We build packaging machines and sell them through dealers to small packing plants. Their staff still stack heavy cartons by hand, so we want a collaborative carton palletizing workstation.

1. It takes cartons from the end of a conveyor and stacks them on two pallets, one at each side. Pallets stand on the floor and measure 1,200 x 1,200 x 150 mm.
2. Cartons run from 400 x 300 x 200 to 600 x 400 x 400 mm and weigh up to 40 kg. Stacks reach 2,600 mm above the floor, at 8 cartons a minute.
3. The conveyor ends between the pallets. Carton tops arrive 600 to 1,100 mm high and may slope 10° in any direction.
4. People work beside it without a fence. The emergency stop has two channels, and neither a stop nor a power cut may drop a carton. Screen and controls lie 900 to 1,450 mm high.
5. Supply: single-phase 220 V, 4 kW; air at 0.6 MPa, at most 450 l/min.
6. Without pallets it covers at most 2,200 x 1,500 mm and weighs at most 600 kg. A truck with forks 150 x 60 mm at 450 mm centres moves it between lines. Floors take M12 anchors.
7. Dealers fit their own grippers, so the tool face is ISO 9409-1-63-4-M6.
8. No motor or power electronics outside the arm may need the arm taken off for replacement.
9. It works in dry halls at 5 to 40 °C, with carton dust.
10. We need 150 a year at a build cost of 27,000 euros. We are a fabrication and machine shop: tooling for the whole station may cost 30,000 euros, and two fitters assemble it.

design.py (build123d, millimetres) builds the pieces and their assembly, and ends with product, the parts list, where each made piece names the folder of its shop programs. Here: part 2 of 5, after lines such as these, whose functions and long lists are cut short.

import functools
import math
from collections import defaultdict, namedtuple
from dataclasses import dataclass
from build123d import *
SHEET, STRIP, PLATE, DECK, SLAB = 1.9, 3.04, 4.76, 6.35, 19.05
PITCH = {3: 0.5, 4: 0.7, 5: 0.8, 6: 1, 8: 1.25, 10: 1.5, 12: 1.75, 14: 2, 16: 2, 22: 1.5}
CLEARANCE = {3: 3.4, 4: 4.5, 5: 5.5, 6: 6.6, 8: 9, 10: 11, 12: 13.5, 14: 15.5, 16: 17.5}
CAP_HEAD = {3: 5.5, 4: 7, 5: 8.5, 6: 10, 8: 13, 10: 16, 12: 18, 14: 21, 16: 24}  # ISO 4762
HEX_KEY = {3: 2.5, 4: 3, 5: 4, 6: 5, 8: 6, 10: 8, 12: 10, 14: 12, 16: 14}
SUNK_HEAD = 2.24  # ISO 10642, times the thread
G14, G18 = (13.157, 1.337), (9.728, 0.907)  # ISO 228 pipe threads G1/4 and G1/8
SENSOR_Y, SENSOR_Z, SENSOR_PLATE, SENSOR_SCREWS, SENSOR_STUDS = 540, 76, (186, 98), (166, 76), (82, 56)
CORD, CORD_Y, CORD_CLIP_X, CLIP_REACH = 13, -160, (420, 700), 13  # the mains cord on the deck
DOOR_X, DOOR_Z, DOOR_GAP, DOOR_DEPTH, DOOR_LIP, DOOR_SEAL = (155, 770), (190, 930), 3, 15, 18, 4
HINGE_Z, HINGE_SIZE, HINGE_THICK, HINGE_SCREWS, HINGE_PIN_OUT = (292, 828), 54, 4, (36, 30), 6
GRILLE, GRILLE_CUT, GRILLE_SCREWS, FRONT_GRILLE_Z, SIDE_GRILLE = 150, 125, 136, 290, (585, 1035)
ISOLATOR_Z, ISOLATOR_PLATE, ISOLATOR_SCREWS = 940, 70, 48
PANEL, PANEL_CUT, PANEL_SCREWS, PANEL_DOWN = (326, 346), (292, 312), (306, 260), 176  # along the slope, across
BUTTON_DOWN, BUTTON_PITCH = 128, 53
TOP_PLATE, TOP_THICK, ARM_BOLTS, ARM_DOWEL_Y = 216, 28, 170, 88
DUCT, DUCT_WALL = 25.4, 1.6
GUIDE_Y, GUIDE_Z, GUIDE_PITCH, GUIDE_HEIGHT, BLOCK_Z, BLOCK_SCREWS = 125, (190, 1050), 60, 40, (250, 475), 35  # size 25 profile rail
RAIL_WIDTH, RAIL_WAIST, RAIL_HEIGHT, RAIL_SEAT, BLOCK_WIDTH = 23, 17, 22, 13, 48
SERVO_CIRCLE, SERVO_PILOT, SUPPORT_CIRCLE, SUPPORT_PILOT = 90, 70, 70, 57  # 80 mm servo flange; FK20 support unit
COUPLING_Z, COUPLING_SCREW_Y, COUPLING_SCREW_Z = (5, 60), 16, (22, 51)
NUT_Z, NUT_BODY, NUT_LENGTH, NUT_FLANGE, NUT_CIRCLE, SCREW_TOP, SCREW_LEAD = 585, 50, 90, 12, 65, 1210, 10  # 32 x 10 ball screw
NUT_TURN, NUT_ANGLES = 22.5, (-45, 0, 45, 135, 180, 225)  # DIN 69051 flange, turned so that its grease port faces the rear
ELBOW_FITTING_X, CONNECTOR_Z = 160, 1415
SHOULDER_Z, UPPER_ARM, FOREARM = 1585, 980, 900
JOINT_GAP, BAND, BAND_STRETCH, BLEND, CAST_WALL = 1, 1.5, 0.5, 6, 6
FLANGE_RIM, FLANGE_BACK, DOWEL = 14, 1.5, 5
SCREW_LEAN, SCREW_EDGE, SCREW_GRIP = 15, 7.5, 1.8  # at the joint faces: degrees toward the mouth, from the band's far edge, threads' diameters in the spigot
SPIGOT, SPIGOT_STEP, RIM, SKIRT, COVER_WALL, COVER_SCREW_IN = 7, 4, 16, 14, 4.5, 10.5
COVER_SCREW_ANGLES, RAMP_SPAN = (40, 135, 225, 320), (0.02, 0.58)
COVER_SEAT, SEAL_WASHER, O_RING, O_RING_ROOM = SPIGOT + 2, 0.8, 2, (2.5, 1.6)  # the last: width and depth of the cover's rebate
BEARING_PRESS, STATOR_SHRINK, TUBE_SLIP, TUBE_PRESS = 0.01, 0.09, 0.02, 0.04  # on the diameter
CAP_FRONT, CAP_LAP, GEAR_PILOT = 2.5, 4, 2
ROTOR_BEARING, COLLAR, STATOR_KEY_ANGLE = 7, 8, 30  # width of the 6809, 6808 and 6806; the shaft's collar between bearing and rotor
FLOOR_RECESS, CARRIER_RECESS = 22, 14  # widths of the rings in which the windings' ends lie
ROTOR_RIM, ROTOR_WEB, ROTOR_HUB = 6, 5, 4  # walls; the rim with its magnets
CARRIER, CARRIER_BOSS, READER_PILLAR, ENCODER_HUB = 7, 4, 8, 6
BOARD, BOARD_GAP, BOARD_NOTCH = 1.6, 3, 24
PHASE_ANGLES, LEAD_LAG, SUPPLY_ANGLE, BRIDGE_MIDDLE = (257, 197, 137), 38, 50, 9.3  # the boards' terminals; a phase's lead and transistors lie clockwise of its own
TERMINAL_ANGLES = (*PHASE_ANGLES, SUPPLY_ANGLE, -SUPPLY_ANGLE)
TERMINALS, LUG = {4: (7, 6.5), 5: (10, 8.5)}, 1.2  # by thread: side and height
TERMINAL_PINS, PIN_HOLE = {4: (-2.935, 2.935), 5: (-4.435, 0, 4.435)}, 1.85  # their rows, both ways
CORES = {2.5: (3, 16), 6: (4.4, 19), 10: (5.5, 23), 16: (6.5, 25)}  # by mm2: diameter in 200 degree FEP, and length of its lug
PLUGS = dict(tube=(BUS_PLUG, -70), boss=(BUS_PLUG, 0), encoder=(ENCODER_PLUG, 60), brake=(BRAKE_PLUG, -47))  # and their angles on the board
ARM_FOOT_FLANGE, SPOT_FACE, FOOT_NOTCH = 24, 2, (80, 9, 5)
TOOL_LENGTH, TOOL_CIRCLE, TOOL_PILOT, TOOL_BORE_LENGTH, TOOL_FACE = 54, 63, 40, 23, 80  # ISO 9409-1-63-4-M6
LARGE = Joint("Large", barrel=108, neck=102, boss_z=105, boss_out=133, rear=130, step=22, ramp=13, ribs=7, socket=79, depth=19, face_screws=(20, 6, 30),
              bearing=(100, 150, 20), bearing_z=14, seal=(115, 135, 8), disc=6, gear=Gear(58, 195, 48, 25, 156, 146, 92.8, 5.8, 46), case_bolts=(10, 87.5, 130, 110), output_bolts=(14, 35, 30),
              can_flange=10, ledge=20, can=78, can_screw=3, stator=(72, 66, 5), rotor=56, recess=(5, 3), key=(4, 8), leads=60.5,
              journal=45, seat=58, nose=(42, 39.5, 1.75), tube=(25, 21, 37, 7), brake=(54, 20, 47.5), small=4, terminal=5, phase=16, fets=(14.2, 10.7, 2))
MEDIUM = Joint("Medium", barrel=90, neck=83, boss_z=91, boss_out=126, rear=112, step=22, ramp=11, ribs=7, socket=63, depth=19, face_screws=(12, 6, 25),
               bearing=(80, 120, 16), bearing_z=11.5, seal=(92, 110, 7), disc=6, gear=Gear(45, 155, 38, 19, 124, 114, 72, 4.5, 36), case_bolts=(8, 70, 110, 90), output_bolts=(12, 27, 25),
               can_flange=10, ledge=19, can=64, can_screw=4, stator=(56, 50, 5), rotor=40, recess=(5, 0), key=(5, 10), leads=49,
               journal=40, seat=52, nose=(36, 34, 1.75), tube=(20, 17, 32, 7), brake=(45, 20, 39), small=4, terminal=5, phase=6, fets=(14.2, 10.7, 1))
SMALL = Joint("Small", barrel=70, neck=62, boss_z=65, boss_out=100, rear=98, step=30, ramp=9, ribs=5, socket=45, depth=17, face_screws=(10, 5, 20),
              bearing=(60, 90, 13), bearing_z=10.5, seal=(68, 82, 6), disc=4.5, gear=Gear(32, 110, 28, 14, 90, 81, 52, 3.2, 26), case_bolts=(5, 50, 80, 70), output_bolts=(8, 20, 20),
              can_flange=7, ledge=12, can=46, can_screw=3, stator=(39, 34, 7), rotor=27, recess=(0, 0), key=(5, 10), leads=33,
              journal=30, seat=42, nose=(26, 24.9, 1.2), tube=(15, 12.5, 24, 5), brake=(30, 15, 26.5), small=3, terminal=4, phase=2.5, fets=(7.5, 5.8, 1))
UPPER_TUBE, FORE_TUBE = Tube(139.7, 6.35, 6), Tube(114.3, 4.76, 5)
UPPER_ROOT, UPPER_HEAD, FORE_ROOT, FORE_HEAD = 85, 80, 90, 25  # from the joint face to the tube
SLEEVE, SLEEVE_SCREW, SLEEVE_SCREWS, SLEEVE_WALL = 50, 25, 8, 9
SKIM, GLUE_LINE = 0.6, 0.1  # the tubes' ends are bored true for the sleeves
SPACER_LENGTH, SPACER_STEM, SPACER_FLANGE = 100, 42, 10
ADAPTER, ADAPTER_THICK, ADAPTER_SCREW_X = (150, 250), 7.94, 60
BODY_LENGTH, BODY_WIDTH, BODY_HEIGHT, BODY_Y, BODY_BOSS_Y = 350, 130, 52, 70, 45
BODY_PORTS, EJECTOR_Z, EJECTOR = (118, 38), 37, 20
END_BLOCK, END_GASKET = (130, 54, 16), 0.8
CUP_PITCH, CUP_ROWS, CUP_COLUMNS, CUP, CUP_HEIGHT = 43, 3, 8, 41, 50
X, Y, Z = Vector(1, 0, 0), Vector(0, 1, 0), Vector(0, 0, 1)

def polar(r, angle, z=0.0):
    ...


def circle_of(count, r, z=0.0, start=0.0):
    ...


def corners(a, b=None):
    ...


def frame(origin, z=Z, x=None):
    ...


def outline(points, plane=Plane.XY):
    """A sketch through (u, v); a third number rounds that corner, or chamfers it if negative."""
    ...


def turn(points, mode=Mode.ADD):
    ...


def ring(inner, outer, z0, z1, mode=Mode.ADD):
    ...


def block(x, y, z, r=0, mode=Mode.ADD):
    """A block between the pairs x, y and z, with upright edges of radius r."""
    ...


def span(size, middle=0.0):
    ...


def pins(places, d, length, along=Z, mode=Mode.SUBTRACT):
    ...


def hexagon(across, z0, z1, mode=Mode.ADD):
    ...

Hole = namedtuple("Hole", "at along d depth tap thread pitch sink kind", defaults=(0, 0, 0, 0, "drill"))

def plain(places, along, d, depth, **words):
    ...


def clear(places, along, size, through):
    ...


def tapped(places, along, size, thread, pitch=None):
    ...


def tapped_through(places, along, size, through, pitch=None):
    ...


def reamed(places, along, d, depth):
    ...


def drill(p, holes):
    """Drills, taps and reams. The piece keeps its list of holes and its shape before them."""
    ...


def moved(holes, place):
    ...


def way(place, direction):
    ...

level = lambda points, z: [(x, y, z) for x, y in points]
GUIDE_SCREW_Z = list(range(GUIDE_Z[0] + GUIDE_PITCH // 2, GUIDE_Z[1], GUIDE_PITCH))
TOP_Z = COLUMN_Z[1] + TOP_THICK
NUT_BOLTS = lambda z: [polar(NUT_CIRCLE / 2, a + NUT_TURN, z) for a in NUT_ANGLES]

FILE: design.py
# ================================================================ joints: the joint face
# A joint face is a socket that opens along +z at z = 0. The spigot enters it, a dowel clocks it and a band hides its screws.
# These lean toward the mouth, so each draws the spigot onto the ledge with a quarter of its force, and the two walls together with the rest.
# Pretensioned to 11 kN (M6) and 7.5 kN (M5), the three sizes stay shut up to 3300, 1600 and 630 N m.
def mouth(j):
    return frame((j.boss_out, 0, j.boss_z), X, Y)


def radial_holes(count, size, r, z, wall):
    return [Hole(polar(r, a, z), -polar(1, a), CLEARANCE[size], wall + 1.5, sink=round(SUNK_HEAD * size + 0.7, 1)) for a in (360 * (k + 0.5) / count for k in range(count))]


def radial_threads(count, size, r, z, wall):
    return [h for a in (360 * (k + 0.5) / count for k in range(count)) for h in tapped_through([polar(r, a, z)], -polar(1, a), size, wall)]


def face_axes(j, r, z=0):
    """Where the screws cross that radius, and their directions."""
    count, lean = j.face_screws[0], math.radians(SCREW_LEAN)
    height = z + SCREW_EDGE - j.depth + (j.neck - BAND - r) * math.tan(lean)
    return [(polar(r, a, height), polar(-math.cos(lean), a, math.sin(lean))) for a in (360 * (k + 0.5) / count for k in range(count))]


def socket_screws(j):
    _, size, length = j.face_screws
    sink, shank = math.ceil(SUNK_HEAD * size) - 2, length - SCREW_GRIP * size
    return [Hole(at - along * (shank + (sink - SUNK_HEAD * size) / 2), along, CLEARANCE[size], shank + 2, sink=sink) for at, along in face_axes(j, j.socket)]


def dowel_at(j, z):
    return Vector(j.socket - FLANGE_RIM / 2, 0, z)


def socket_holes(j):
    screws = socket_screws(j)
    wells = [Hole(at - along * 2, along, h.sink + 2, (h.at - at).length + 1.5, kind="well") for h, (at, along) in zip(screws, face_axes(j, j.neck - BAND))]
    return wells + screws + reamed([dowel_at(j, -j.depth)], -Z, DOWEL + 0.02, 7.5)


def spigot_holes(j, z=0, through=True):
    size = j.face_screws[1]
    thread = FLANGE_RIM + 5 if through else SCREW_GRIP * size + 3
    return [h for at, along in face_axes(j, j.socket, z) for h in tapped([at - along], along, size, thread)] + reamed([dowel_at(j, z - j.depth)], Z, DOWEL - 0.02, 7.5)


def socket_profile(j):
    """From the ledge's bore over the socket to the end of the band's seat."""
    return [(j.socket - FLANGE_RIM + 1, -j.depth, -0.5), (j.socket, -j.depth), (j.socket, 0, -0.8), (j.neck - BAND, 0, -0.3), (j.neck - BAND, -j.depth), (j.neck, -j.depth, -0.3)]


def spigot_profile(j, z=0):
    return [(j.socket - FLANGE_RIM, z - j.depth, -0.5), (j.socket - 0.03, z - j.depth, -0.8)]


def make_band(j):
    with BuildPart() as p:
        ring(j.neck - BAND - BAND_STRETCH, j.neck - BAND_STRETCH, 0.2 - j.depth, -0.2)  # as cut; it is stretched into its groove
    return p.part


# ================================================================ joints: housing and cover
def cover_screws(j, z):
    return [polar(j.barrel - COVER_SCREW_IN, a, z) for a in COVER_SCREW_ANGLES]


def case_bolts(j, z):
    """Of the gear's sixteen holes, four hold the cartridge together and twelve hold it in the housing."""
    return [at for k, at in enumerate(circle_of(16, j.case_bolts[1], z)) if k % 4]


def cartridge_bolts(j, z):
    return circle_of(4, j.case_bolts[1], z)


@functools.cache
def housing_skin(j):
    """Barrel and side boss with their blend, long at all three ends."""
    with BuildPart() as p:
        turn([(0, -15), (j.neck, -15), (j.neck, j.step - 8, 10), (j.barrel, j.step + 3, 10), (j.barrel, j.top), (0, j.top)])
        pins([(0, 0, j.boss_z)], 2 * j.neck, j.boss_out + 15, X, Mode.ADD)
        fillet([e for e in p.edges() if e.geom_type not in (GeomType.LINE, GeomType.CIRCLE) and e.center().X > 5], BLEND)
    return p.part


def cored_socket(j, reach):
    """From the axis at the mouth to the ledge's bore, as cast."""
    return [(0, reach), (j.socket - 3, reach), (j.socket - 3, 3 - j.depth, 2), (j.socket - FLANGE_RIM + 1, 3 - j.depth, 2)]


def housing_core(j, stock=0, reach=0):
    """The room inside as it is cast, with stock on the bores; reach draws it out at the three openings."""
    wall, rim = j.barrel - CAST_WALL, j.barrel - RIM
    with BuildPart() as p:
        relief = [(j.reducer - stock, j.step + 4), (wall, j.step + 14, 3), (wall, j.ledge_z - 16, 3), (j.reducer - stock, j.ledge_z - 8)] if j.ledge_z - j.step > 40 else []
        turn([(0, -reach), (j.reducer - stock, -reach), *relief, (j.reducer - stock, j.ledge_z - stock, stock), (j.can + 0.5 - stock, j.ledge_z - stock), (j.can + 0.5 - stock, j.ledge_z + j.ledge),
              (wall, j.ledge_z + j.ledge, 5), (wall, j.seam - 20, 5), (rim, j.seam - 9), (rim, j.seam + SPIGOT + reach), (0, j.seam + SPIGOT + reach)])
        with BuildPart(mode=Mode.PRIVATE) as pocket:
            ledge = -j.depth - 9
            revolve(outline([*cored_socket(j, reach), (j.socket - FLANGE_RIM + 1, ledge), (j.neck - 9, ledge - 8, 4), (j.neck - 9, -j.boss_out), (0, -j.boss_out)], Plane(mouth(j) * Plane.XZ.location)), Axis((0, 0, j.boss_z), X))
            pins([(0, 0, 0)], 2 * j.barrel - 1, j.top)
        add(pocket.part)
        extrude(outline([(y, z, 8) for y, z in ((-12, j.window_z[0]), (12, j.window_z[0]), (12, j.window_z[1]), (-12, j.window_z[1]))], Plane.YZ), j.barrel + 2)  # cable way
    return p.part


def nose_profile(j):
    return [(j.reducer, 0, -0.8), (j.reducer, j.ledge_z), (j.can + 0.5, j.ledge_z, -0.5), (j.can + 0.5, j.ledge_z + j.ledge + 1)]


def make_housing(j):
    spigot, end = j.barrel - SPIGOT_STEP - 0.04, j.seam + SPIGOT
    with BuildPart() as p:
        add(housing_skin(j))
        block((-200, j.boss_out), (-200, 200), (0, end), mode=Mode.INTERSECT)
        add(housing_core(j, 2, 1), mode=Mode.SUBTRACT)
        turn([(0, -1), (j.reducer + 2, -1), (j.reducer + 2, 0), *nose_profile(j), (0, j.ledge_z + j.ledge + 1)], Mode.SUBTRACT)
        turn([(200, j.seam), (spigot, j.seam), (spigot, end - 0.8), (spigot - 0.8, end), (200, end)], Mode.SUBTRACT)
        for inner, outer in ((0, j.socket), (j.neck - BAND, j.neck + 1)):
            lead_in = [(outer, -0.8), (outer + 0.8, 0)] if not inner else [(outer, 0)]
            revolve(outline([(inner, -j.depth), (outer, -j.depth), *lead_in, (inner, 0)], Plane(mouth(j) * Plane.XZ.location)), Axis((0, 0, j.boss_z), X), mode=Mode.SUBTRACT)
        drill(p, tapped_through(case_bolts(j, j.ledge_z), Z, j.case_bolts[0], j.ledge) + tapped(cover_screws(j, end), -Z, 4, 10.5) + moved(socket_holes(j), mouth(j)))
    return p.part


def cover_body(j, wall=0.0, low=0.0):
    """The cover's outside, or with wall the room in it: a high half, a ramp, and a low land toward the boss."""
    far, (x0, x1) = j.barrel + 5, (f * j.barrel for f in RAMP_SPAN)
    high, land, r = SKIRT + j.ramp - wall, SKIRT - wall, j.barrel - wall - (1.2 if wall else 0)
    with BuildPart() as p:
        turn([(0, low), (r - low * 0.035, low), (r - 40 * 0.035, 40), (0, 40)])  # 2 degrees of draft
        extrude(outline([(-far, low), (far, low), (far, land), (x1, land, 10), (x0, high, 10), (-far, high)], Plane.XZ), far, both=True, mode=Mode.INTERSECT)
        fillet([e for e in p.faces().sort_by(lambda f: f.geom_type == GeomType.CONE)[-1].edges() if e.bounding_box().min.Z > land - 1], 2 if wall else 4.5)
    return p.part


def cover_outside(j, low=0.0):
    x0, x1 = (f * j.barrel for f in RAMP_SPAN)
    pitch, fall = (x1 - x0) / (j.ribs + 0.4), j.ramp / (x1 - x0)
    with BuildPart() as p:
        add(cover_body(j, low=low))
        for k in range(j.ribs):
            x, half = x0 + (k + 0.7) * pitch, 0.24 * pitch
            z = SKIRT + j.ramp - (x - x0) * fall
            extrude(outline([(x - half - 0.4, z + 2), (x - half + 0.4, z - 1.8), (x + half - 0.4, z - 1.8), (x + half + 0.4, z + 2)], Plane.XZ), j.barrel + 5, both=True, mode=Mode.SUBTRACT)
    return p.part


def cover_inside(j, low=0.0, boss_z=SPIGOT):
    with BuildPart() as p:
        add(cover_body(j, COVER_WALL, low))
        lug = lambda r, z: outline([(-r, -0.7 * r, 0.9 * r), (14, -r - 9), (14, r + 9), (-r, 0.7 * r, 0.9 * r)], Plane.XY.offset(z)).face().outer_wire()
        boss = Pos(j.barrel - COVER_SCREW_IN, 0, boss_z) * Solid.make_loft([lug(5.5, 0), lug(6.5, 25)], ruled=True)
        add([Rot(0, 0, angle) * boss for angle in COVER_SCREW_ANGLES], mode=Mode.SUBTRACT)
    return p.part


def cover_mouth(j):
    """The O-ring lies in a rebate and is squeezed against the housing's shoulder, so it lets go with the screws."""
    bore, (wide, deep) = j.barrel - SPIGOT_STEP + 0.1, O_RING_ROOM
    return [(bore + wide, 0), (bore + wide, deep), (bore, deep, -0.3), (bore, SPIGOT)]


def make_cover(j):
    seat = COVER_SEAT
    with BuildPart() as p:
        add(cover_outside(j))
        add(cover_inside(j, -1, SPIGOT - 2), mode=Mode.SUBTRACT)
        turn([(0, 0), *cover_mouth(j), (0, SPIGOT)], Mode.SUBTRACT)
        top = SKIRT + j.ramp
        drill(p, plain(cover_screws(j, top), -Z, 7.5, top - seat, kind="flat") + clear(cover_screws(j, seat), -Z, 4, seat - SPIGOT))
    return p.part


# ================================================================ joints: the drive
output_bolts = lambda j, z: circle_of(8, j.output_bolts[1], z)
carrier_screws = lambda j, z: circle_of(6, (j.can + j.stator[0]) / 2, z)
brake_screws = lambda j, z: circle_of(3, j.brake[2], z, 60)
reader_pillars = lambda j, z: circle_of(3, j.brake[2], z)
board_screws = lambda j, z: circle_of(6, j.can - 4.5, z, 30)
phase_leads = lambda j, z: [polar(j.leads, angle - LEAD_LAG, z) for angle in PHASE_ANGLES]
carrier_pilot = lambda j: j.stator[0] - 0.03
floor_recess = lambda j: (j.stator[0] - 3 - FLOOR_RECESS, j.stator[0] - 3)
carrier_recess = lambda j: (j.stator[0] - 3 - CARRIER_RECESS, carrier_pilot(j) - 3)
carrier_boss = lambda j: j.seat / 2 + 2.5
nose_flats = lambda j: j.nose[0] - 3
circlip_z = lambda j: (j.spline_z[0] - j.nose[2] - 0.1, j.spline_z[0])


def make_output_flange(j):
    """Spigot, the seal's land, the bearing's seat and the flexspline's pilot in one. Its dowel and the boss's are what the joint is zeroed by, on the bench."""
    (size, circle, length), land, hub, pilot = j.output_bolts, j.seal[0] / 2, j.bearing[0] / 2 + BEARING_PRESS, j.gear.bore / 2 - 0.02
    tube, bore, floor, end = (j.tube[0] - TUBE_SLIP - TUBE_PRESS) / 2, j.tube[1] / 2, j.tube_z[0], j.gear_z + j.gear.boss_thick - 0.5
    with BuildPart() as p:
        turn([*spigot_profile(j, -JOINT_GAP), (j.socket - 0.03, FLANGE_BACK, -0.5), (land, FLANGE_BACK, 0.8), (land, j.shoulder_z, -0.8), (hub, j.shoulder_z), (hub, j.disc_z, -0.8), (pilot, j.disc_z), (pilot, end, -0.5),
              (tube, end, -0.8), (tube, floor), (bore, floor), (bore, floor - 3, 3), (circle - size / 2 - 3, -3, 4), (j.socket - FLANGE_RIM, -13, 2)])
        drill(p, tapped(output_bolts(j, j.disc_z), -Z, size, length - j.disc - j.gear.boss_thick + 1.5 * PITCH[size]) + spigot_holes(j, -JOINT_GAP, through=False))
    return p.part


def make_bearing_cap(j):
    """Centred by the bearing's outer ring, which it clamps through a shim. The bolts' heads stand round its boss, clear of the output flange."""
    size, seal, seat, rear = j.case_bolts[0], j.seal[1] / 2, j.bearing[1] / 2 + 0.01, j.bearing_z + CAP_LAP
    with BuildPart() as p:
        turn([(seal - 2, CAP_FRONT), (j.socket, CAP_FRONT, -0.5), (j.socket, size), (j.reducer - 0.2, size, -0.5), (j.reducer - 0.2, rear, -0.3), (seat, rear, -0.5), (seat, j.shoulder_z),
              (seal, j.shoulder_z, -0.5), (seal, CAP_FRONT + 1), (seal - 2, CAP_FRONT + 1)])
        drill(p, clear(circle_of(16, j.case_bolts[1], size), Z, size, rear - size))
    return p.part


def make_bearing_housing(j):
    (z0, z1), shoulder, seat, pilot = (j.bearing_z + CAP_LAP, j.spline_z[0]), j.seal[1] / 2, j.bearing[1] / 2 + 0.01, j.gear.pilot / 2
    with BuildPart() as p:
        turn([(seat, z0, -0.5), (j.reducer - 0.03, z0, -0.5), (j.reducer - 0.03, z1, -0.8), (pilot, z1, -0.5), (pilot, j.gear_z + 1), (shoulder, j.gear_z + 1), (shoulder, j.disc_z), (seat, j.disc_z)])
        drill(p, clear(circle_of(16, j.case_bolts[1], z1), -Z, j.case_bolts[0], z1 - z0))
    return p.part


def make_clamp_disc(j):
    """Between hub and flexspline; its rim clamps the bearing's inner ring and its shim."""
    with BuildPart() as p:
        ring(j.gear.bore / 2 + 0.3, j.seal[0] / 2, 0, j.disc)
        drill(p, clear(output_bolts(j, j.disc), -Z, j.output_bolts[0], j.disc))
    return p.part


def make_cable_tube(j):
    """Pressed to its shoulder in the output flange; it slides through its bearing."""
    r, bore, (z0, z1) = (j.tube[0] - TUBE_SLIP) / 2, j.tube[1] / 2, j.tube_z
    with BuildPart() as p:
        turn([(bore, z0, -0.3), (r, z0, -0.5), (r, z1, -0.5), (bore, z1, -0.3)])
    return p.part


def stator_key(j):
    return frame(polar(j.can, STATOR_KEY_ANGLE, sum(j.stack_z) / 2), -polar(1, STATOR_KEY_ANGLE))


def can_profile(j):
    (_, z0), pilot, stator, seat = j.spline_z, j.gear.pilot / 2 - 0.03, j.stator[0], j.seat / 2
    return [(seat - 2, z0 - GEAR_PILOT, -0.3), (pilot, z0 - GEAR_PILOT, -0.5), (pilot, z0), (j.reducer - 0.03, z0, -0.5), (j.reducer - 0.03, j.ledge_z, -0.8), (j.can, j.ledge_z), (j.can, j.carrier_z, -0.8),
            (stator, j.carrier_z, -0.5), (stator, j.stack_z[0]), (stator - 3, j.stack_z[0]), (stator - 3, j.floor_z), (seat, j.floor_z, -0.5), (seat, z0), (seat - 2, z0)]


def make_motor_can(j):
    (_, z0), key = j.spline_z, stator_key(j)
    with BuildPart() as p:
        turn(can_profile(j))
        if j.recess[0]:
            ring(*floor_recess(j), j.floor_z - j.recess[0], j.floor_z, Mode.SUBTRACT)
        drill(p, clear(case_bolts(j, z0), Z, j.case_bolts[0], j.can_flange) + tapped_through(cartridge_bolts(j, z0), Z, j.case_bolts[0], j.can_flange) + tapped(carrier_screws(j, j.carrier_z), -Z, j.can_screw, 11)
              + reamed([key.position], way(key, Z), j.key[0] - 0.02, j.can - j.stator[0] + 2))
    return p.part


def carrier_profile(j):
    (z0, z1), pilot, seat, boss = (j.carrier_z, j.brake_z), carrier_pilot(j), j.seat / 2, carrier_boss(j)
    skirt, floor = j.stack_z[1] + 0.1, z0 + 1.6 + ROTOR_BEARING
    return [(seat, z0, -0.5), (pilot - 3, z0), (pilot - 3, skirt), (pilot, skirt, -0.5), (pilot, z0), (j.can, z0, -0.3), (j.can, z1, -0.5), (boss, z1), (boss, z1 + CARRIER_BOSS, -0.5),
            (seat - 2, z1 + CARRIER_BOSS, -0.3), (seat - 2, floor), (seat, floor)]


def make_brake_carrier(j):
    """Its skirt shuts the stator's stack in, and its plate takes the heat of the board's transistors to the can."""
    z1, lead = j.brake_z, round(2 * CORES[j.phase][0] + 4) / 2  # the leads' holes are countersunk where they bend over to the board
    with BuildPart() as p:
        turn(carrier_profile(j))
        if j.recess[1]:
            ring(*carrier_recess(j), j.carrier_z, j.carrier_z + j.recess[1], Mode.SUBTRACT)
        drill(p, plain(carrier_screws(j, z1), -Z, CLEARANCE[j.can_screw], CARRIER + 0.5, sink=round(SUNK_HEAD * j.can_screw + 0.1, 1)) + tapped_through(brake_screws(j, z1), -Z, j.small, CARRIER)
              + tapped_through(board_screws(j, z1), -Z, 3, CARRIER) + plain(phase_leads(j, z1), -Z, lead, CARRIER + 0.5, sink=lead + 2))
    return p.part


def shaft_profile(j):
    (start, end), r, (tube, _, seat, width) = j.shaft_z, j.journal / 2, j.tube
    nose, journal, shoulder, hub = j.nose[0] / 2 - 0.02, r + BEARING_PRESS / 2, j.floor_z, j.brake_z + CARRIER_BOSS
    bore, tight, relief = tube / 2 + 1.25, (seat - BEARING_PRESS) / 2, seat / 2 - 1.5  # the tube's bearing stands on its outer ring alone
    return [(bore, start, -0.5), (nose, start, -0.8), (nose, j.generator_z[1]), (journal, j.generator_z[1], -0.5), (journal, shoulder), (r + 1.7, shoulder), (r + 1.7, shoulder + 2), (r + 4, shoulder + 2, -0.3),
            (r + 4, j.collar_z, -0.3), (r + 1.7, j.collar_z), (r + 1.7, j.carrier_z + 1, -0.3), (journal, j.carrier_z + 1), (journal, hub), (r - 0.5, hub + 0.5), (r - 0.5, end - 6, -0.2), (r - 1, end - 6),
            (r - 1, end, -0.3), (tight, end, -0.3), (tight, end - width), (relief, end - width), (relief, end - width - 1), (bore, end - width - 1)]


def make_rotor_shaft(j):
    nose = j.nose[0]
    with BuildPart() as p:
        turn(shaft_profile(j))
        ring(j.nose[1] / 2, nose, *circlip_z(j), Mode.SUBTRACT)
        for s in (-1, 1):
            block(span(nose), (s * (nose_flats(j) / 2 - 0.03), s * nose), (j.shaft_z[0], j.generator_z[1] - 0.2), mode=Mode.SUBTRACT)
    return p.part


def make_drive_board(j):
    """A ring round the brake, with all its terminals and plugs on top. The notches pass the motor's leads and those to the boss."""
    half = CORES[j.phase][0] / 2 + 2
    with BuildPart() as p:
        ring(*j.board, 0, BOARD)
        for angle, lead in zip(PHASE_ANGLES, phase_leads(j, 0)):
            extrude(Rot(0, 0, angle - LEAD_LAG) * outline([(0, -half), (lead.length + half, -half, half - 0.5), (lead.length + half, half, half - 0.5), (0, half)]), BOARD, mode=Mode.SUBTRACT)
        block((j.can + 1.5, j.barrel), span(BOARD_NOTCH), (0, BOARD), 2, Mode.SUBTRACT)
        pins(board_screws(j, 0), 3.2, BOARD)
        pins([polar(j.terminal_r + v, angle) + polar(u, angle + 90) for angle in TERMINAL_ANGLES for u in TERMINAL_PINS[j.terminal] for v in TERMINAL_PINS[j.terminal]], PIN_HOLE, BOARD)
    return p.part


def on_board(j, r, angle):
    """On the board's top; y points outward."""
    return Pos(polar(r, angle, j.board_z + BOARD)) * Rot(0, 0, angle - 90)


plug_at = lambda j, name: on_board(j, j.board[0] + 5, PLUGS[name][1])
gap_pad = lambda j: (span(2 * j.fets[0], BRIDGE_MIDDLE), (j.board[0] + 0.5, j.can - 1))


def lug_at(j, angle, toward, layer=0):
    """On the terminal at that angle; x runs along the lug."""
    at = polar(j.terminal_r, angle)
    return frame(at + Z * (j.board_z + BOARD + TERMINALS[j.terminal][1] + layer * LUG), Z, toward - at)


phase_lugs = lambda j: [lug_at(j, angle, lead) for angle, lead in zip(PHASE_ANGLES, phase_leads(j, 0))]


def supply_lug(j, pole, to):
    """Those toward tube and boss lie on each other, so the other joints' current does not cross the board."""
    return lug_at(j, pole * SUPPLY_ANGLE, polar(j.terminal_r, pole * (SUPPLY_ANGLE + (32 if to == "tube" else -32))), to == "tube")


# ================================================================ links
ARM_FOOT_HEIGHT = SHOULDER_Z - LARGE.boss_z - JOINT_GAP - TOP_Z


def arm_foot_outside(stock=0):
    top, flange = stock, ARM_FOOT_FLANGE - ARM_FOOT_HEIGHT
    with BuildPart() as p:
        block(span(TOP_PLATE + 2 * stock), span(TOP_PLATE + 2 * stock), (-ARM_FOOT_HEIGHT - stock, flange), 14 + stock)
        turn([(0, flange), (LARGE.neck + 5, flange), (LARGE.neck + 1.6, flange, 3), (LARGE.neck, top), (0, top)])
    return p.part


def arm_foot_inside(reach=1):
    bore, wall, flange = LARGE.socket - FLANGE_RIM + 1, LARGE.neck - 8, ARM_FOOT_FLANGE - ARM_FOOT_HEIGHT
    with BuildPart() as p:
        turn([*cored_socket(LARGE, reach), (bore, -LARGE.depth - 11), (wall, -LARGE.depth - 21, 5), (wall, flange + 2, 5), (bore, flange - 8), (bore, -ARM_FOOT_HEIGHT - reach), (0, -ARM_FOOT_HEIGHT - reach)])
    return p.part


def make_arm_foot():
    j, bottom, flange = LARGE, -ARM_FOOT_HEIGHT, ARM_FOOT_FLANGE - ARM_FOOT_HEIGHT
    z = lambda height: height - TOP_Z - ARM_FOOT_HEIGHT
    with BuildPart() as p:
        add(arm_foot_outside())
        add(arm_foot_inside(), mode=Mode.SUBTRACT)
        turn([(0, -j.depth), (j.socket, -j.depth), (j.socket, -0.8), (j.socket + 0.8, 0), (0, 0)], Mode.SUBTRACT)
        ring(j.neck - BAND, j.neck + 5, -j.depth, 0, Mode.SUBTRACT)
        for s in (-1, 1):  # for a lever to lift it off its dowels
            block(span(FOOT_NOTCH[0]), (s * (TOP_PLATE / 2 - FOOT_NOTCH[1]), s * TOP_PLATE), (bottom, bottom + FOOT_NOTCH[2]), FOOT_NOTCH[1], Mode.SUBTRACT)
        drill(p, socket_holes(j) + plain(level(corners(ARM_BOLTS), flange), -Z, 26, SPOT_FACE, kind="flat") + clear(level(corners(ARM_BOLTS), flange), -Z, 16, ARM_FOOT_FLANGE)
              + reamed([(0, s * ARM_DOWEL_Y, bottom) for s in (-1, 1)], Z, 8.02, 11) + tapped_through([(j.neck + 1.5, 0, z(CONNECTOR_Z))], -X, 24, 14, 1.5))
    return p.part


bored = lambda tube: tube.d / 2 - tube.wall + SKIM


def sleeve(tube, z, sign=1):
    """Profile of the spigot that is bonded into a tube whose end is at z; and its radius inside."""
    r = bored(tube) - GLUE_LINE
    return [(tube.d / 2, z, -0.3), (r, z), (r, z + sign * SLEEVE, -1), (r - SLEEVE_WALL, z + sign * SLEEVE, -1)], r - SLEEVE_WALL


def sleeve_threads(tube, z):
    return radial_threads(SLEEVE_SCREWS, tube.screw, bored(tube) - GLUE_LINE, z, SLEEVE_WALL)


def make_upper_root():
    j, (spigot, bore) = LARGE, sleeve(UPPER_TUBE, UPPER_ROOT)
    with BuildPart() as p:
        turn([*spigot_profile(j), (j.socket - 0.03, 0.3), (j.neck, 0.3, -0.3), (j.neck, 9, 5), (76, 17, 10), (UPPER_TUBE.d / 2, UPPER_ROOT - 8), *spigot, (bore, UPPER_ROOT - 10), (64, 8), (j.socket - FLANGE_RIM, 0)])
        drill(p, spigot_holes(j) + sleeve_threads(UPPER_TUBE, UPPER_ROOT + SLEEVE_SCREW))
    return p.part

def make_upper_head():
    j, (spigot, bore) = MEDIUM, sleeve(UPPER_TUBE, UPPER_HEAD)
    with BuildPart() as p:
        turn([*spigot_profile(j), (j.socket - 0.03, 0.3), (j.neck, 0.3, -0.3), (j.neck, 9, 5), (UPPER_TUBE.d / 2, 14, 5), *spigot, (bore, 10), (j.socket - FLANGE_RIM, 4)])
        drill(p, spigot_holes(j) + sleeve_threads(UPPER_TUBE, UPPER_HEAD + SLEEVE_SCREW))
    return p.part


def make_forearm_root():
    j, (spigot, bore) = MEDIUM, sleeve(FORE_TUBE, -FORE_ROOT, -1)
    with BuildPart() as p:
        turn([*socket_profile(j), (j.neck, -j.depth - 9, 5), (60, -j.depth - 26, 12), (FORE_TUBE.d / 2, 8 - FORE_ROOT), *spigot, (bore, 6 - FORE_ROOT), (j.socket - FLANGE_RIM + 1, -j.depth - 20)])
        drill(p, socket_holes(j) + sleeve_threads(FORE_TUBE, -FORE_ROOT - SLEEVE_SCREW))
    return p.part


def make_forearm_head():
    j, (spigot, bore) = SMALL, sleeve(FORE_TUBE, FORE_HEAD)
    with BuildPart() as p:
        turn([*spigot_profile(j), (j.socket - 0.03, 0.3), (j.neck, 0.3, -0.3), (j.neck, 7, 4), (FORE_TUBE.d / 2, 12, 4), *spigot, (bore, 12), (j.socket - FLANGE_RIM, 3)])
        drill(p, spigot_holes(j) + sleeve_threads(FORE_TUBE, FORE_HEAD + SLEEVE_SCREW))
    return p.part


UPPER_TUBE_LENGTH = UPPER_ARM - LARGE.boss_out - UPPER_ROOT - MEDIUM.boss_out - UPPER_HEAD
FORE_TUBE_LENGTH = FOREARM - MEDIUM.boss_z - JOINT_GAP - FORE_ROOT - SMALL.boss_out - FORE_HEAD


def make_arm_tube(tube, length):
    r, seat, raw, deep = tube.d / 2, bored(tube), tube.d / 2 - tube.wall, SLEEVE + 2
    with BuildPart() as p:
        turn([(seat, 0, -0.5), (r, 0), (r, length), (seat, length, -0.5), (seat, length - deep), (raw, length - deep - 2), (raw, deep + 2), (seat, deep)])
        drill(p, [h for z in (SLEEVE_SCREW, length - SLEEVE_SCREW) for h in radial_holes(SLEEVE_SCREWS, tube.screw, tube.d / 2, z, tube.wall)])
    return p.part


def make_tool_flange():
    j, face = SMALL, -TOOL_LENGTH
    with BuildPart() as p:
        turn([*socket_profile(j), (j.neck, -24, -1.5), (58, -24), (58, -32, -2), (52, -32), (49, -41, -1), (44, -41), (TOOL_FACE / 2, face, -1), (TOOL_PILOT / 2, face, -0.5), (TOOL_PILOT / 2, face + TOOL_BORE_LENGTH), (j.socket - FLANGE_RIM + 1, -24)])
        drill(p, socket_holes(j) + tapped(circle_of(4, TOOL_CIRCLE / 2, face, 45), Z, 6, 12) + reamed([polar(TOOL_CIRCLE / 2, 0, face)], Z, 6.02, 8))
    return p.part


# ================================================================ gripper
def make_tool_spacer():
    r, stem, low = TOOL_FACE / 2, SPACER_STEM / 2, -SPACER_LENGTH
    with BuildPart() as p:
        turn([(12.5, 4, -0.5), (TOOL_PILOT / 2 - 0.03, 4, -0.8), (TOOL_PILOT / 2 - 0.03, 0), (r, 0, -0.5), (r, -SPACER_FLANGE), (stem, -SPACER_FLANGE), (stem, low + SPACER_FLANGE), (r, low + SPACER_FLANGE), (r, low, -0.5), (12.5, low, -0.5)])
        drill(p, clear(circle_of(4, TOOL_CIRCLE / 2, 0, 45), -Z, 6, SPACER_FLANGE) + plain(circle_of(4, TOOL_CIRCLE / 2, low, 45), Z, 11, SPACER_FLANGE + 0.5)
              + tapped_through(circle_of(4, TOOL_CIRCLE / 2, low), Z, 6, SPACER_FLANGE) + reamed([polar(TOOL_CIRCLE / 2, 0)], -Z, 5.98, 7))
    return p.part


ADAPTER_SCREWS = [(x, s * BODY_Y + y) for x, y in corners(2 * ADAPTER_SCREW_X, 2 * BODY_BOSS_Y) for s in (-1, 1)]
CUP_PLACES = [((u - (CUP_COLUMNS - 1) / 2) * CUP_PITCH, (v - (CUP_ROWS - 1) / 2) * CUP_PITCH) for u in range(CUP_COLUMNS) for v in range(CUP_ROWS)]
END_SCREWS = [(y, BODY_HEIGHT / 2 + z) for y, z in corners(*BODY_PORTS)]
SUCTION_X = 2.5 * CUP_PITCH  # the ejector draws from the chamber here, over a cup's hole and under the vacuum switch


def make_adapter_plate():
    with BuildPart() as p:
        block(span(ADAPTER[0]), span(ADAPTER[1]), (0, ADAPTER_THICK), 8)
        pins([(0, 0, 0)], 25, ADAPTER_THICK)
        pins(level(ADAPTER_SCREWS, 0), CLEARANCE[6], ADAPTER_THICK)
        drill(p, plain(circle_of(4, TOOL_CIRCLE / 2), Z, CLEARANCE[6], ADAPTER_THICK + 0.5, sink=13.6))
    return p.part


def body_section():
    """Outline and voids of the extruded body: vacuum chamber, ejector bore and two rooms that save weight. The voids are."""
    w, h, boss = BODY_WIDTH / 2, BODY_HEIGHT, BODY_BOSS_Y
    side = [(w, 0, 2)] + [c for z in (17, 35) for c in ((w, z - 1.2), (w - 1, z), (w, z + 1.2))] + [(w, h, 2)]
    chamber = [(w - 11.5, 6, 1), (w - 11.5, 13, 2), (w - 3.2, 13, 2), (w - 3.2, 22.5, 2)]
    room = [(13, 25, 2), (w - 3.2, 25, 2), (w - 3.2, 39, 2), (boss - 5.5, 39, 2), (boss - 5.5, h - 2.5, 2), (13, h - 2.5, 2)]
    both = lambda points: points + [(-y, z, *r) for y, z, *r in points[::-1]]
    bore = [(u * EJECTOR / 2, EJECTOR_Z + v * EJECTOR / 2, EJECTOR / 2) for u, v in ((-1, -1), (1, -1), (1, 1), (-1, 1))]
    return both(side), [both(chamber), bore, room, [(-y, z, r) for y, z, r in room[::-1]]]


def make_gripper_body():
    outside, voids = body_section()
    with BuildPart() as p:
        extrude(outline(outside, Plane.YZ), BODY_LENGTH / 2, both=True)
        for void in voids:
            extrude(outline(void, Plane.YZ), BODY_LENGTH / 2, both=True, mode=Mode.SUBTRACT)
        drill(p, tapped_through(level(CUP_PLACES, 0), Z, G14[0], 6, G14[1]) + plain([(SUCTION_X, 0, 22.5)], Z, 9, 7)
              + tapped(level(corners(2 * ADAPTER_SCREW_X, 2 * BODY_BOSS_Y), BODY_HEIGHT), -Z, 6, 9.6)
              + tapped_through([(SUCTION_X, 0, BODY_HEIGHT)], -Z, 5, BODY_HEIGHT - EJECTOR_Z - EJECTOR / 2)
              + [h for s in (-1, 1) for h in tapped([(s * BODY_LENGTH / 2, y, z) for y, z in END_SCREWS], -s * X, 5, 12)])
    return p.part


END_HOLES = [(y, z - BODY_HEIGHT / 2) for y, z in END_SCREWS]
EJECTOR_AT = (0, EJECTOR_Z - BODY_HEIGHT / 2)


def make_end_block(inlet):
    width, height, thick = END_BLOCK
    with BuildPart() as p:
        block(span(width), span(height), (0, thick), 4)
        air = (plain([(*EJECTOR_AT, 0)], Z, 10, 9) + tapped([(0, height / 2, thick / 2)], -Y, G18[0], 10, G18[1])) if inlet else plain([(*EJECTOR_AT, 0)], Z, 12, thick + 0.5)
        drill(p, clear(level(END_HOLES, 0), Z, 5, thick) + air)
    return p.part


def make_end_gasket():
    with BuildPart() as p:
        block(span(BODY_WIDTH), span(BODY_HEIGHT), (0, END_GASKET), 2)
        pins(level(END_HOLES, 0), CLEARANCE[5], END_GASKET)
        pins([(*EJECTOR_AT, 0)], 14, END_GASKET)
    return p.part


# ================================================================ bought: standard parts
def make_screw(kind, size, length):
    head, key = CAP_HEAD[size] / 2, HEX_KEY[size]
    with BuildPart() as p:
        if kind == "Cap":
            turn([(0, -length), (size / 2, -length, -0.1 * size), (size / 2, 0), (head, 0), (head, size, -0.1 * size), (0, size)])
            hexagon(key, 0.45 * size, size, Mode.SUBTRACT)
        elif kind == "Countersunk":
            turn([(0, -length), (size / 2, -length, -0.1 * size), (size / 2, -0.62 * size), (SUNK_HEAD * size / 2, 0), (0, 0)])
            hexagon(0.6 * size, -0.44 * size, 0, Mode.SUBTRACT)
        elif kind == "Set":
            turn([(0, -length), (size / 2, -length, -0.12 * size), (size / 2, 0), (0, 0)])
            hexagon(0.5 * size, -0.4 * size, 0, Mode.SUBTRACT)
        else:
            rim = {4: 3.8, 5: 4.75, 6: 5.25}[size]
            turn([(0, -length), (size / 2, -length, -0.1 * size), (size / 2, 0), (rim, 0), (rim, 0.1 * size), (0.75 * rim, 0.38 * size), (0.42 * rim, 0.55 * size), (0, 0.55 * size)])
            hexagon(0.6 * size, 0.2 * size, size, Mode.SUBTRACT)
    return p.part


def make_nut(size, across, height):
    with BuildPart() as p:
        hexagon(across, 0, height)
        pins([(0, 0, 0)], size, height)
    return p.part


def make_turned(*points):
    with BuildPart() as p:
        turn(list(points))
    return p.part


def make_ring(inner, outer, z0, z1):
    with BuildPart() as p:
        ring(inner, outer, z0, z1)
    return p.part


def make_dowel(d, length):
    return make_turned((0, 0), (d / 2, 0, -0.5), (d / 2, length, -0.5), (0, length))


def make_race(bore, outside, width, inner):
    """A bearing's ring; the balls or rollers are drawn as a ridge on the inner one."""
    r = (bore + outside) / 4 - 0.8 + (0 if inner else 0.02)
    edge = bore / 2 if inner else outside / 2
    return make_turned((edge, 0), (r, 0), (r, 2), (r + 1.5, width / 2), (r, width - 2), (r, width), (edge, width))


def make_lip_seal(bore, outside, width):
    lip, heel, rim = bore / 2 - 0.3, bore / 2 + 1, outside / 2 + 0.15  # lip and rim bear on their seats
    return make_turned((heel, 0), (rim, 0), (rim, width), (rim - 1.65, width), (rim - 1.65, 2), (heel + 1.5, 2), (heel + 1.5, width - 1), (lip, width - 1), (lip, width - 2.5), (heel, width - 3.5))


def make_o_ring(bore):
    with BuildPart() as p:
        Torus((bore + O_RING) / 2, O_RING / 2)
    return p.part


def make_clip(d):
    """A P-clip about its screw; the cable runs along x."""
    axis = (-6, -CLIP_REACH, d / 2 + 1)
    with BuildPart() as p:
        block(span(12), (-CLIP_REACH, 6), (0, 1))
        pins([axis], d + 2, 12, X, Mode.ADD)
        pins([axis], d, 12, X)
        pins([(0, 0, 0)], CLEARANCE[5], 1)
    return p.part


def make_pillar(length, stud=5):
    with BuildPart() as p:
        hexagon(5.5, 0, length)
        pins([(0, 0, 0)], 3, stud, -Z, Mode.ADD)
        drill(p, [Hole(Vector(0, 0, length), -Z, 2.5, 5.7, tap=3, thread=5.6, pitch=0.5)])
    return p.part


def unit_threads(places, along, size, depth):
    return [Hole(Vector(at), Vector(along), size - PITCH[size], depth + 0.1, tap=size, thread=depth, pitch=PITCH[size], kind="flat") for at in places]


# ================================================================ bought: in the joints
CUP_WALL = 1


def make_circular_spline(j):
    (z0, z1), bore, pilot = j.spline_z, j.gear.cup / 2 + 0.05, j.gear.pilot / 2
    with BuildPart() as p:
        turn([(bore, z0 - GEAR_PILOT), (pilot - 0.02, z0 - GEAR_PILOT, -0.3), (pilot - 0.02, z0), (j.reducer - 0.03, z0, -0.4), (j.reducer - 0.03, z1, -0.4), (pilot, z1), (pilot, z1 - GEAR_PILOT - 0.2), (bore, z1 - GEAR_PILOT - 0.2)])
        pins(circle_of(16, j.case_bolts[1], z0), CLEARANCE[j.case_bolts[0]], z1 - z0)
    return p.part


def make_flexspline(j):
    bore, boss, r, floor, rim = j.gear.bore / 2, j.gear.boss / 2, j.gear.cup / 2, j.gear_z + j.gear.boss_thick, j.generator_z[1]
    with BuildPart() as p:
        turn([(bore, j.gear_z), (boss, j.gear_z), (boss, floor - CUP_WALL), (r, floor - CUP_WALL, 2), (r, rim), (r - CUP_WALL, rim), (r - CUP_WALL, floor, 1), (bore, floor)])
        pins(output_bolts(j, j.gear_z), CLEARANCE[j.output_bolts[0]], j.gear.boss_thick)
    return p.part


def make_wave_generator(j):  # drawn round, with its bearing in one piece
    z0, z1 = j.generator_z
    with BuildPart() as p:
        pins([(0, 0, z0)], j.gear.cup - 2 * CUP_WALL - 0.1, z1 - z0, mode=Mode.ADD)
        with BuildPart(mode=Mode.PRIVATE) as bore:
            pins([(0, 0, z0)], j.nose[0], z1 - z0, mode=Mode.ADD)
            block(span(j.nose[0]), span(nose_flats(j)), (z0, z1 - 0.3), mode=Mode.INTERSECT)
            pins([(0, 0, z1 - 0.3)], j.nose[0], 0.3, mode=Mode.ADD)
        add(bore.part, mode=Mode.SUBTRACT)
    return p.part


def make_circlip(j):  # DIN 471
    nose, groove, thick = j.nose
    with BuildPart() as p:
        ring(groove / 2, nose / 2 + 3, j.spline_z[0] - thick, j.spline_z[0])
        block(span(3), (0, nose), circlip_z(j), mode=Mode.SUBTRACT)
    return p.part


def make_rotor(j):
    """Its hub stops on the shaft's collar. Where the magnets reach beyond that, a web carries their rim."""
    (z0, z1), bore = j.stack_z, j.journal / 2 + 1.725
    hub, rim, back = bore + ROTOR_HUB, j.rotor - ROTOR_RIM, j.collar_z - z0
    with BuildPart() as p:
        ring(bore, j.rotor, z0, z1)
        if back:
            for end, shoulder, web in zip((z0, z1), (z0 + back, z1 - back), span(ROTOR_WEB, (z0 + z1) / 2)):
                turn([(0, end), (rim, end), (rim, web, 2), (hub, web, 2), (hub, shoulder), (0, shoulder)], Mode.SUBTRACT)
    return p.part


def make_stator(j):
    (z0, z1), bore, r, turns = j.stack_z, j.rotor + 0.6, j.stator[0] + STATOR_SHRINK / 2, j.stator[0] - 4
    with BuildPart() as p:
        turn([(bore, j.stator_z, 2), (turns, j.stator_z, 2), (turns, z0), (r, z0), (r, z1), (turns, z1), (turns, j.stator_end, 2), (bore, j.stator_end, 2)])
        extrude(Rot(0, 0, STATOR_KEY_ANGLE) * outline([(x, y * (j.key[0] + 0.05) / 2) for x, y in ((turns + 0.5, -1), (r + 1, -1), (r + 1, 1), (turns + 0.5, 1))], Plane.XY.offset(z0)), z1 - z0, mode=Mode.SUBTRACT)
    return p.part


def make_brake(j):
    r, length, bore, slot, plate = j.brake[0], j.brake[1], j.journal / 2 + 4.3, j.brake[2] - j.small, j.brake[2] + j.small
    pilot, deep = carrier_boss(j) + 0.03, CARRIER_BOSS + 0.3
    with BuildPart() as p:
        turn([(pilot, 0), (r, 0), (r, length - 8), (plate, length - 8), (plate, length), (bore, length), (bore, length - 4), (slot, length - 4), (slot, length - 8), (bore, length - 8), (bore, deep), (pilot, deep)])
        pins(brake_screws(j, 0), CLEARANCE[j.small], length)
        drill(p, unit_threads(reader_pillars(j, length), -Z, 3, 6))
    return p.part


def make_brake_disc(j):
    bore, hub, disc, low, length = j.journal / 2 - 0.53, j.journal / 2 + 3.5, j.brake[2] - j.small - 0.5, CARRIER_BOSS + 0.6, j.brake[1]
    return make_turned((bore, low), (hub, low), (hub, length - 7.8), (disc, length - 7.8), (disc, length - 4.2), (hub, length - 4.2), (hub, length - 1), (bore, length - 1))


def make_encoder_reader(j):
    with BuildPart() as p:
        pins([(0, 0, 0)], j.journal + 16, BOARD, mode=Mode.ADD)
        for at in reader_pillars(j, 0):
            extrude(outline([(0, -4), (j.brake[2] + 3.5, -4, 3), (j.brake[2] + 3.5, 4, 3), (0, 4)], Plane((0, 0, 0), at, Z)), BOARD)
        pins([(0, 0, 0)], j.tube[0] + 13, BOARD)
        pins(reader_pillars(j, 0), 3.2, BOARD)
    return p.part


encoder_screw = lambda j, out: Vector(j.tube[0] / 2 + out, 0, j.tube_z[1] - 2.2)


def make_output_ring(j):
    """Its rounded lip stops on the tube's end and guards the leads; its nose keeps the tube's bearing in."""
    r, bore, end = j.tube[0] / 2, j.tube[1] / 2, j.tube_z[1]
    with BuildPart() as p:
        turn([(r + 0.01, j.shaft_z[1] + 0.2), (r + 1.2, j.shaft_z[1] + 0.2), (r + 1.2, j.reader_z), (r + 5.7, j.reader_z), (r + 5.7, end + 1.5, 1), (bore, end + 1.5, 1.2), (bore, end), (r + 0.01, end)])
        drill(p, unit_threads([encoder_screw(j, 5.7)], -X, 3, 6))
    return p.part


def make_terminal(size):  # its pins in the board are left out
    side, height = TERMINALS[size]
    with BuildPart() as p:
        block(span(side), span(side), (0, height))
        drill(p, unit_threads([(0, 0, height)], -Z, size, height - 0.6))
    return p.part


def make_lug(area, size):
    (d, length), palm = CORES[area], size + 0.2
    with BuildPart() as p:
        block((-palm, palm + 4), span(2 * palm), (0, LUG), palm - 1)
        pins([(palm + 1.5, 0, d / 2 + 0.7)], d + 1.2, length - palm - 1.5, X, Mode.ADD)
        pins([(0, 0, 0)], size + 0.3, LUG)
    return p.part


def make_plug(poles, pitch, width, height):  # socket and plug as one
    length = (poles + 1) * pitch
    with BuildPart() as p:
        block(span(length), span(width), (0, height - 2.5))
        block(span(length - 1.6), span(width - 1.6), (0, height))
        block(span(pitch), (0, width / 2), (0, height))  # its key
    return p.part


# ================================================================ bought: lift
rail_section = lambda gap: [(w / 2 + gap, z) for w, z in ((RAIL_WIDTH, -gap), (RAIL_WIDTH, 9), (RAIL_WAIST, 12), (RAIL_WAIST, 14), (RAIL_WIDTH, 17), (RAIL_WIDTH, RAIL_HEIGHT + gap))]
mirrored = lambda points: points + [(-u, v) for u, v in points[::-1]]


def make_guide_rail():
    with BuildPart() as p:
        extrude(outline(mirrored(rail_section(0)), Plane.YZ.offset(GUIDE_Z[0])), GUIDE_Z[1] - GUIDE_Z[0])
        pins([(z, 0, 0) for z in GUIDE_SCREW_Z], 7, RAIL_HEIGHT)
        pins([(z, 0, RAIL_SEAT) for z in GUIDE_SCREW_Z], 11, RAIL_HEIGHT)
    return p.part


def make_guide_block():
    with BuildPart() as p:
        block(span(84), span(BLOCK_WIDTH), (5.5, GUIDE_HEIGHT))
        extrude(outline(mirrored(rail_section(0.04)), Plane.YZ), 42, both=True, mode=Mode.SUBTRACT)
        drill(p, unit_threads(level(corners(BLOCK_SCREWS), GUIDE_HEIGHT), -Z, 6, 9))
    return p.part


def make_servo_case():
    with BuildPart() as p:
        block(span(80), span(80), (-10, 0), 6)
        pins([(0, 0, 0)], SERVO_PILOT - 0.04, 3, mode=Mode.ADD)
        pins([(0, 0, -80)], 76, 70, mode=Mode.ADD)
        extrude(outline([(u * 39, v * 39, -24) for u, v in ((-1, -1), (1, -1), (1, 1), (-1, 1))], Plane.XY.offset(-240)), 160)
        pins(circle_of(4, SERVO_CIRCLE / 2, -10, 45), CLEARANCE[6], 10)
        turn([(0, -40), (14.05, -40), (14.05, -20), (9.55, -20), (9.55, 3), (0, 3)], Mode.SUBTRACT)
    return p.part


def make_support_unit():
    with BuildPart() as p:
        turn([(18.05, -30), (SUPPORT_PILOT / 2 - 0.02, -30, -0.5), (SUPPORT_PILOT / 2 - 0.02, 0), (42.5, 0), (42.5, 15), (18.05, 15), (18.05, 5), (22.05, 5), (22.05, -22), (18.05, -22)])
        pins(circle_of(4, SUPPORT_CIRCLE / 2, 0, 45), CLEARANCE[6], 15)
    return p.part


def make_coupling():
    (z0, z1), middle = COUPLING_Z, 33
    with BuildPart() as p:
        turn([(9.5, z0), (25, z0, -1), (25, z1, -1), (8.5, z1), (8.5, middle), (9.5, middle)])
        for z in ((z0, middle - 3), (middle + 3, z1)):
            block(span(1.5), (0, 25), z, mode=Mode.SUBTRACT)
        pins([(0, COUPLING_SCREW_Y, z) for z in COUPLING_SCREW_Z], CLEARANCE[5], 25, X)
        pins([(8, COUPLING_SCREW_Y, z) for z in COUPLING_SCREW_Z], 9.5, 17, X)
        drill(p, unit_threads([(0, COUPLING_SCREW_Y, z) for z in COUPLING_SCREW_Z], -X, 5, 11))
    return p.part


def make_ball_nut():
    with BuildPart() as p:
        turn([(16.05, 0), (40, 0), (40, NUT_FLANGE), (NUT_BODY / 2, NUT_FLANGE), (NUT_BODY / 2, NUT_LENGTH, -1), (16.05, NUT_LENGTH)])
        extrude(Rot(0, 0, NUT_TURN) * outline([(-41, -31), (41, -31), (41, 31), (-41, 31)]), NUT_LENGTH, mode=Mode.INTERSECT)
        pins(NUT_BOLTS(0), CLEARANCE[8], NUT_FLANGE)
        drill(p, unit_threads([(-40, 0, NUT_FLANGE / 2)], X, 6, 8))
    return p.part


def make_grease_nipple():
    with BuildPart() as p:
        turn([(1, -6), (3, -6), (3, 0), (4, 0), (4, 46), (2.4, 46), (2.4, 49), (3.25, 51), (2.2, 54), (1, 54)])
        hexagon(9, 40, 46)
    return p.part


def make_duct_bush():
    bore = DUCT - 2 * DUCT_WALL
    with BuildPart() as p:
        block(span(DUCT), span(DUCT), (0, 2), 2 * DUCT_WALL)
        block(span(bore + 0.3), span(bore + 0.3), (-8, 0), DUCT_WALL)
        block(span(bore - 2), span(bore - 2), (-8, 2), 1, Mode.SUBTRACT)
    return p.part


# ================================================================ bought: cabinet and head box
def make_pallet_sensor():
    with BuildPart() as p:
        block(span(94), span(68), (-6, 0), 5)
        pins([(0, 0, -65)], 30, 65 + STRIP, mode=Mode.ADD)
        drill(p, unit_threads(level(corners(*SENSOR_STUDS), 0), -Z, 4, 6))
    return p.part


def make_grille(depth):
    with BuildPart() as p:
        block(span(GRILLE), span(GRILLE), (0, 10), 5)
        block(span(GRILLE_CUT - 1), span(GRILLE_CUT - 1), (-depth, 0), 3)
        block(span(GRILLE_CUT - 6), span(GRILLE_CUT - 6), (-depth, 1), 2, Mode.SUBTRACT)
        for k in range(12):
            y = (k - 5.5) * 10.6
            extrude(outline([(y - 4.5, 10), (y + 1, 10), (y + 6, 0.5), (y + 0.5, 0.5)], Plane.YZ), 62, both=True, mode=Mode.SUBTRACT)
        if depth > 30:  # the fan's hub, struts and blades
            pins([(0, 0, -depth)], 48, 30, mode=Mode.ADD)
            block(span(GRILLE_CUT - 4), span(5), (-depth, 4 - depth))
            for k in range(7):
                add(Rot(0, 0, 360 * k / 7) * Pos(39, 0, 18 - depth) * Rot(35, 0, 0) * Box(36, 26, 1.5, mode=Mode.PRIVATE))
        drill(p, unit_threads(level(corners(GRILLE_SCREWS), 0), Z, 4, 6))
    return p.part


def make_isolator():
    with BuildPart() as p:
        block(span(ISOLATOR_PLATE), span(ISOLATOR_PLATE), (0, 8), 6)
        turn([(0, -60), (22, -60), (22, 0), (33, 0), (32, 24, -1), (0, 24)])
        drill(p, unit_threads(level(corners(ISOLATOR_SCREWS), 0), Z, 4, 6))
    return p.part


def make_isolator_knob():
    with BuildPart() as p:
        turn([(0, 24), (29, 24), (28, 32, 2), (0, 32)])
        block(span(54), span(12), (31, 42), 5)
    return p.part


SCREEN, SCREEN_UP, PANEL_THICK = (216, 300), -24, 7


def make_operator_panel():
    with BuildPart() as p:
        block(span(PANEL[0]), span(PANEL[1]), (0, PANEL_THICK), 22)
        fillet(p.edges().group_by(Axis.Z)[-1], 2)
        block((1 - PANEL_CUT[0] / 2, BUTTON_DOWN - 25), span(PANEL_CUT[1] - 2), (-42, 0), 8)
        block(span(SCREEN[0], SCREEN_UP), span(SCREEN[1]), (PANEL_THICK - 2, PANEL_THICK), mode=Mode.SUBTRACT)
        drill(p, unit_threads(level(corners(*PANEL_SCREWS), 0), Z, 4, 5.5) + unit_threads([(BUTTON_DOWN, k * BUTTON_PITCH, PANEL_THICK) for k in range(-2, 3)], -Z, 22, PANEL_THICK))
    return p.part


def make_case(x, y, z, r=2):
    with BuildPart() as p:
        block(x, y, z, r)
    return p.part


def make_hinge_leaf(side):
    """About its pin; the door lies at +y. The fixed leaf (side -1) has the pin and the outer knuckles."""
    half, back = HINGE_SIZE / 2, HINGE_PIN_OUT
    knuckles = [(-half, -9.1), (9.1, half)] if side < 0 else [(-9, 9)]
    with BuildPart() as p:
        block((side * 5.8, side * half), (back - HINGE_THICK, back), span(HINGE_SIZE))
        for z in knuckles:
            pins([(0, 0, z[0])], 11, z[1] - z[0], mode=Mode.ADD)
            block((side * 2, side * 6), (back - HINGE_THICK, back - 1.5), z)
        pins([(0, 0, -half)], 5 if side < 0 else 5.1, HINGE_SIZE, mode=Mode.ADD if side < 0 else Mode.SUBTRACT)
        drill(p, plain([(side * HINGE_SCREWS[0] / 2, back - HINGE_THICK, z) for z in span(HINGE_SCREWS[1])], Y, 5.3, HINGE_THICK, sink=11.2))
    return p.part


CAM_Z = -(DOOR_DEPTH + DOOR_SEAL + SHEET)


def make_lock_insert():
    with BuildPart() as p:
        turn([(0, 4), (7.95, 4), (7.95, 0.05), (5.95, 0.05), (5.95, CAM_Z), (0, CAM_Z)])
        block(span(8), span(8), (CAM_Z - 2.8, CAM_Z))
        block(span(10), span(2.5), (1.5, 4), mode=Mode.SUBTRACT)
        drill(p, unit_threads([(0, 0, CAM_Z - 2.8)], Z, 6, 10))
    return p.part


def make_lock_cam():
    with BuildPart() as p:
        block((-10, 45), span(19), (CAM_Z - 3, CAM_Z), 6)
        block(span(8.1), span(8.1), (CAM_Z - 3, CAM_Z), mode=Mode.SUBTRACT)
        block((15, 45), span(19), (CAM_Z - 5, CAM_Z), 6)
        for s in (-1, 1):  # ramps that draw the door in
            extrude(outline([(s * 2, CAM_Z), (s * 9.5, CAM_Z), (s * 9.5, CAM_Z - 4)], Plane.YZ.offset(15)), 30, mode=Mode.SUBTRACT)
        extrude(outline([(38, CAM_Z), (45, CAM_Z), (45, CAM_Z - 4)], Plane.XZ), 10, both=True, mode=Mode.SUBTRACT)
    return p.part
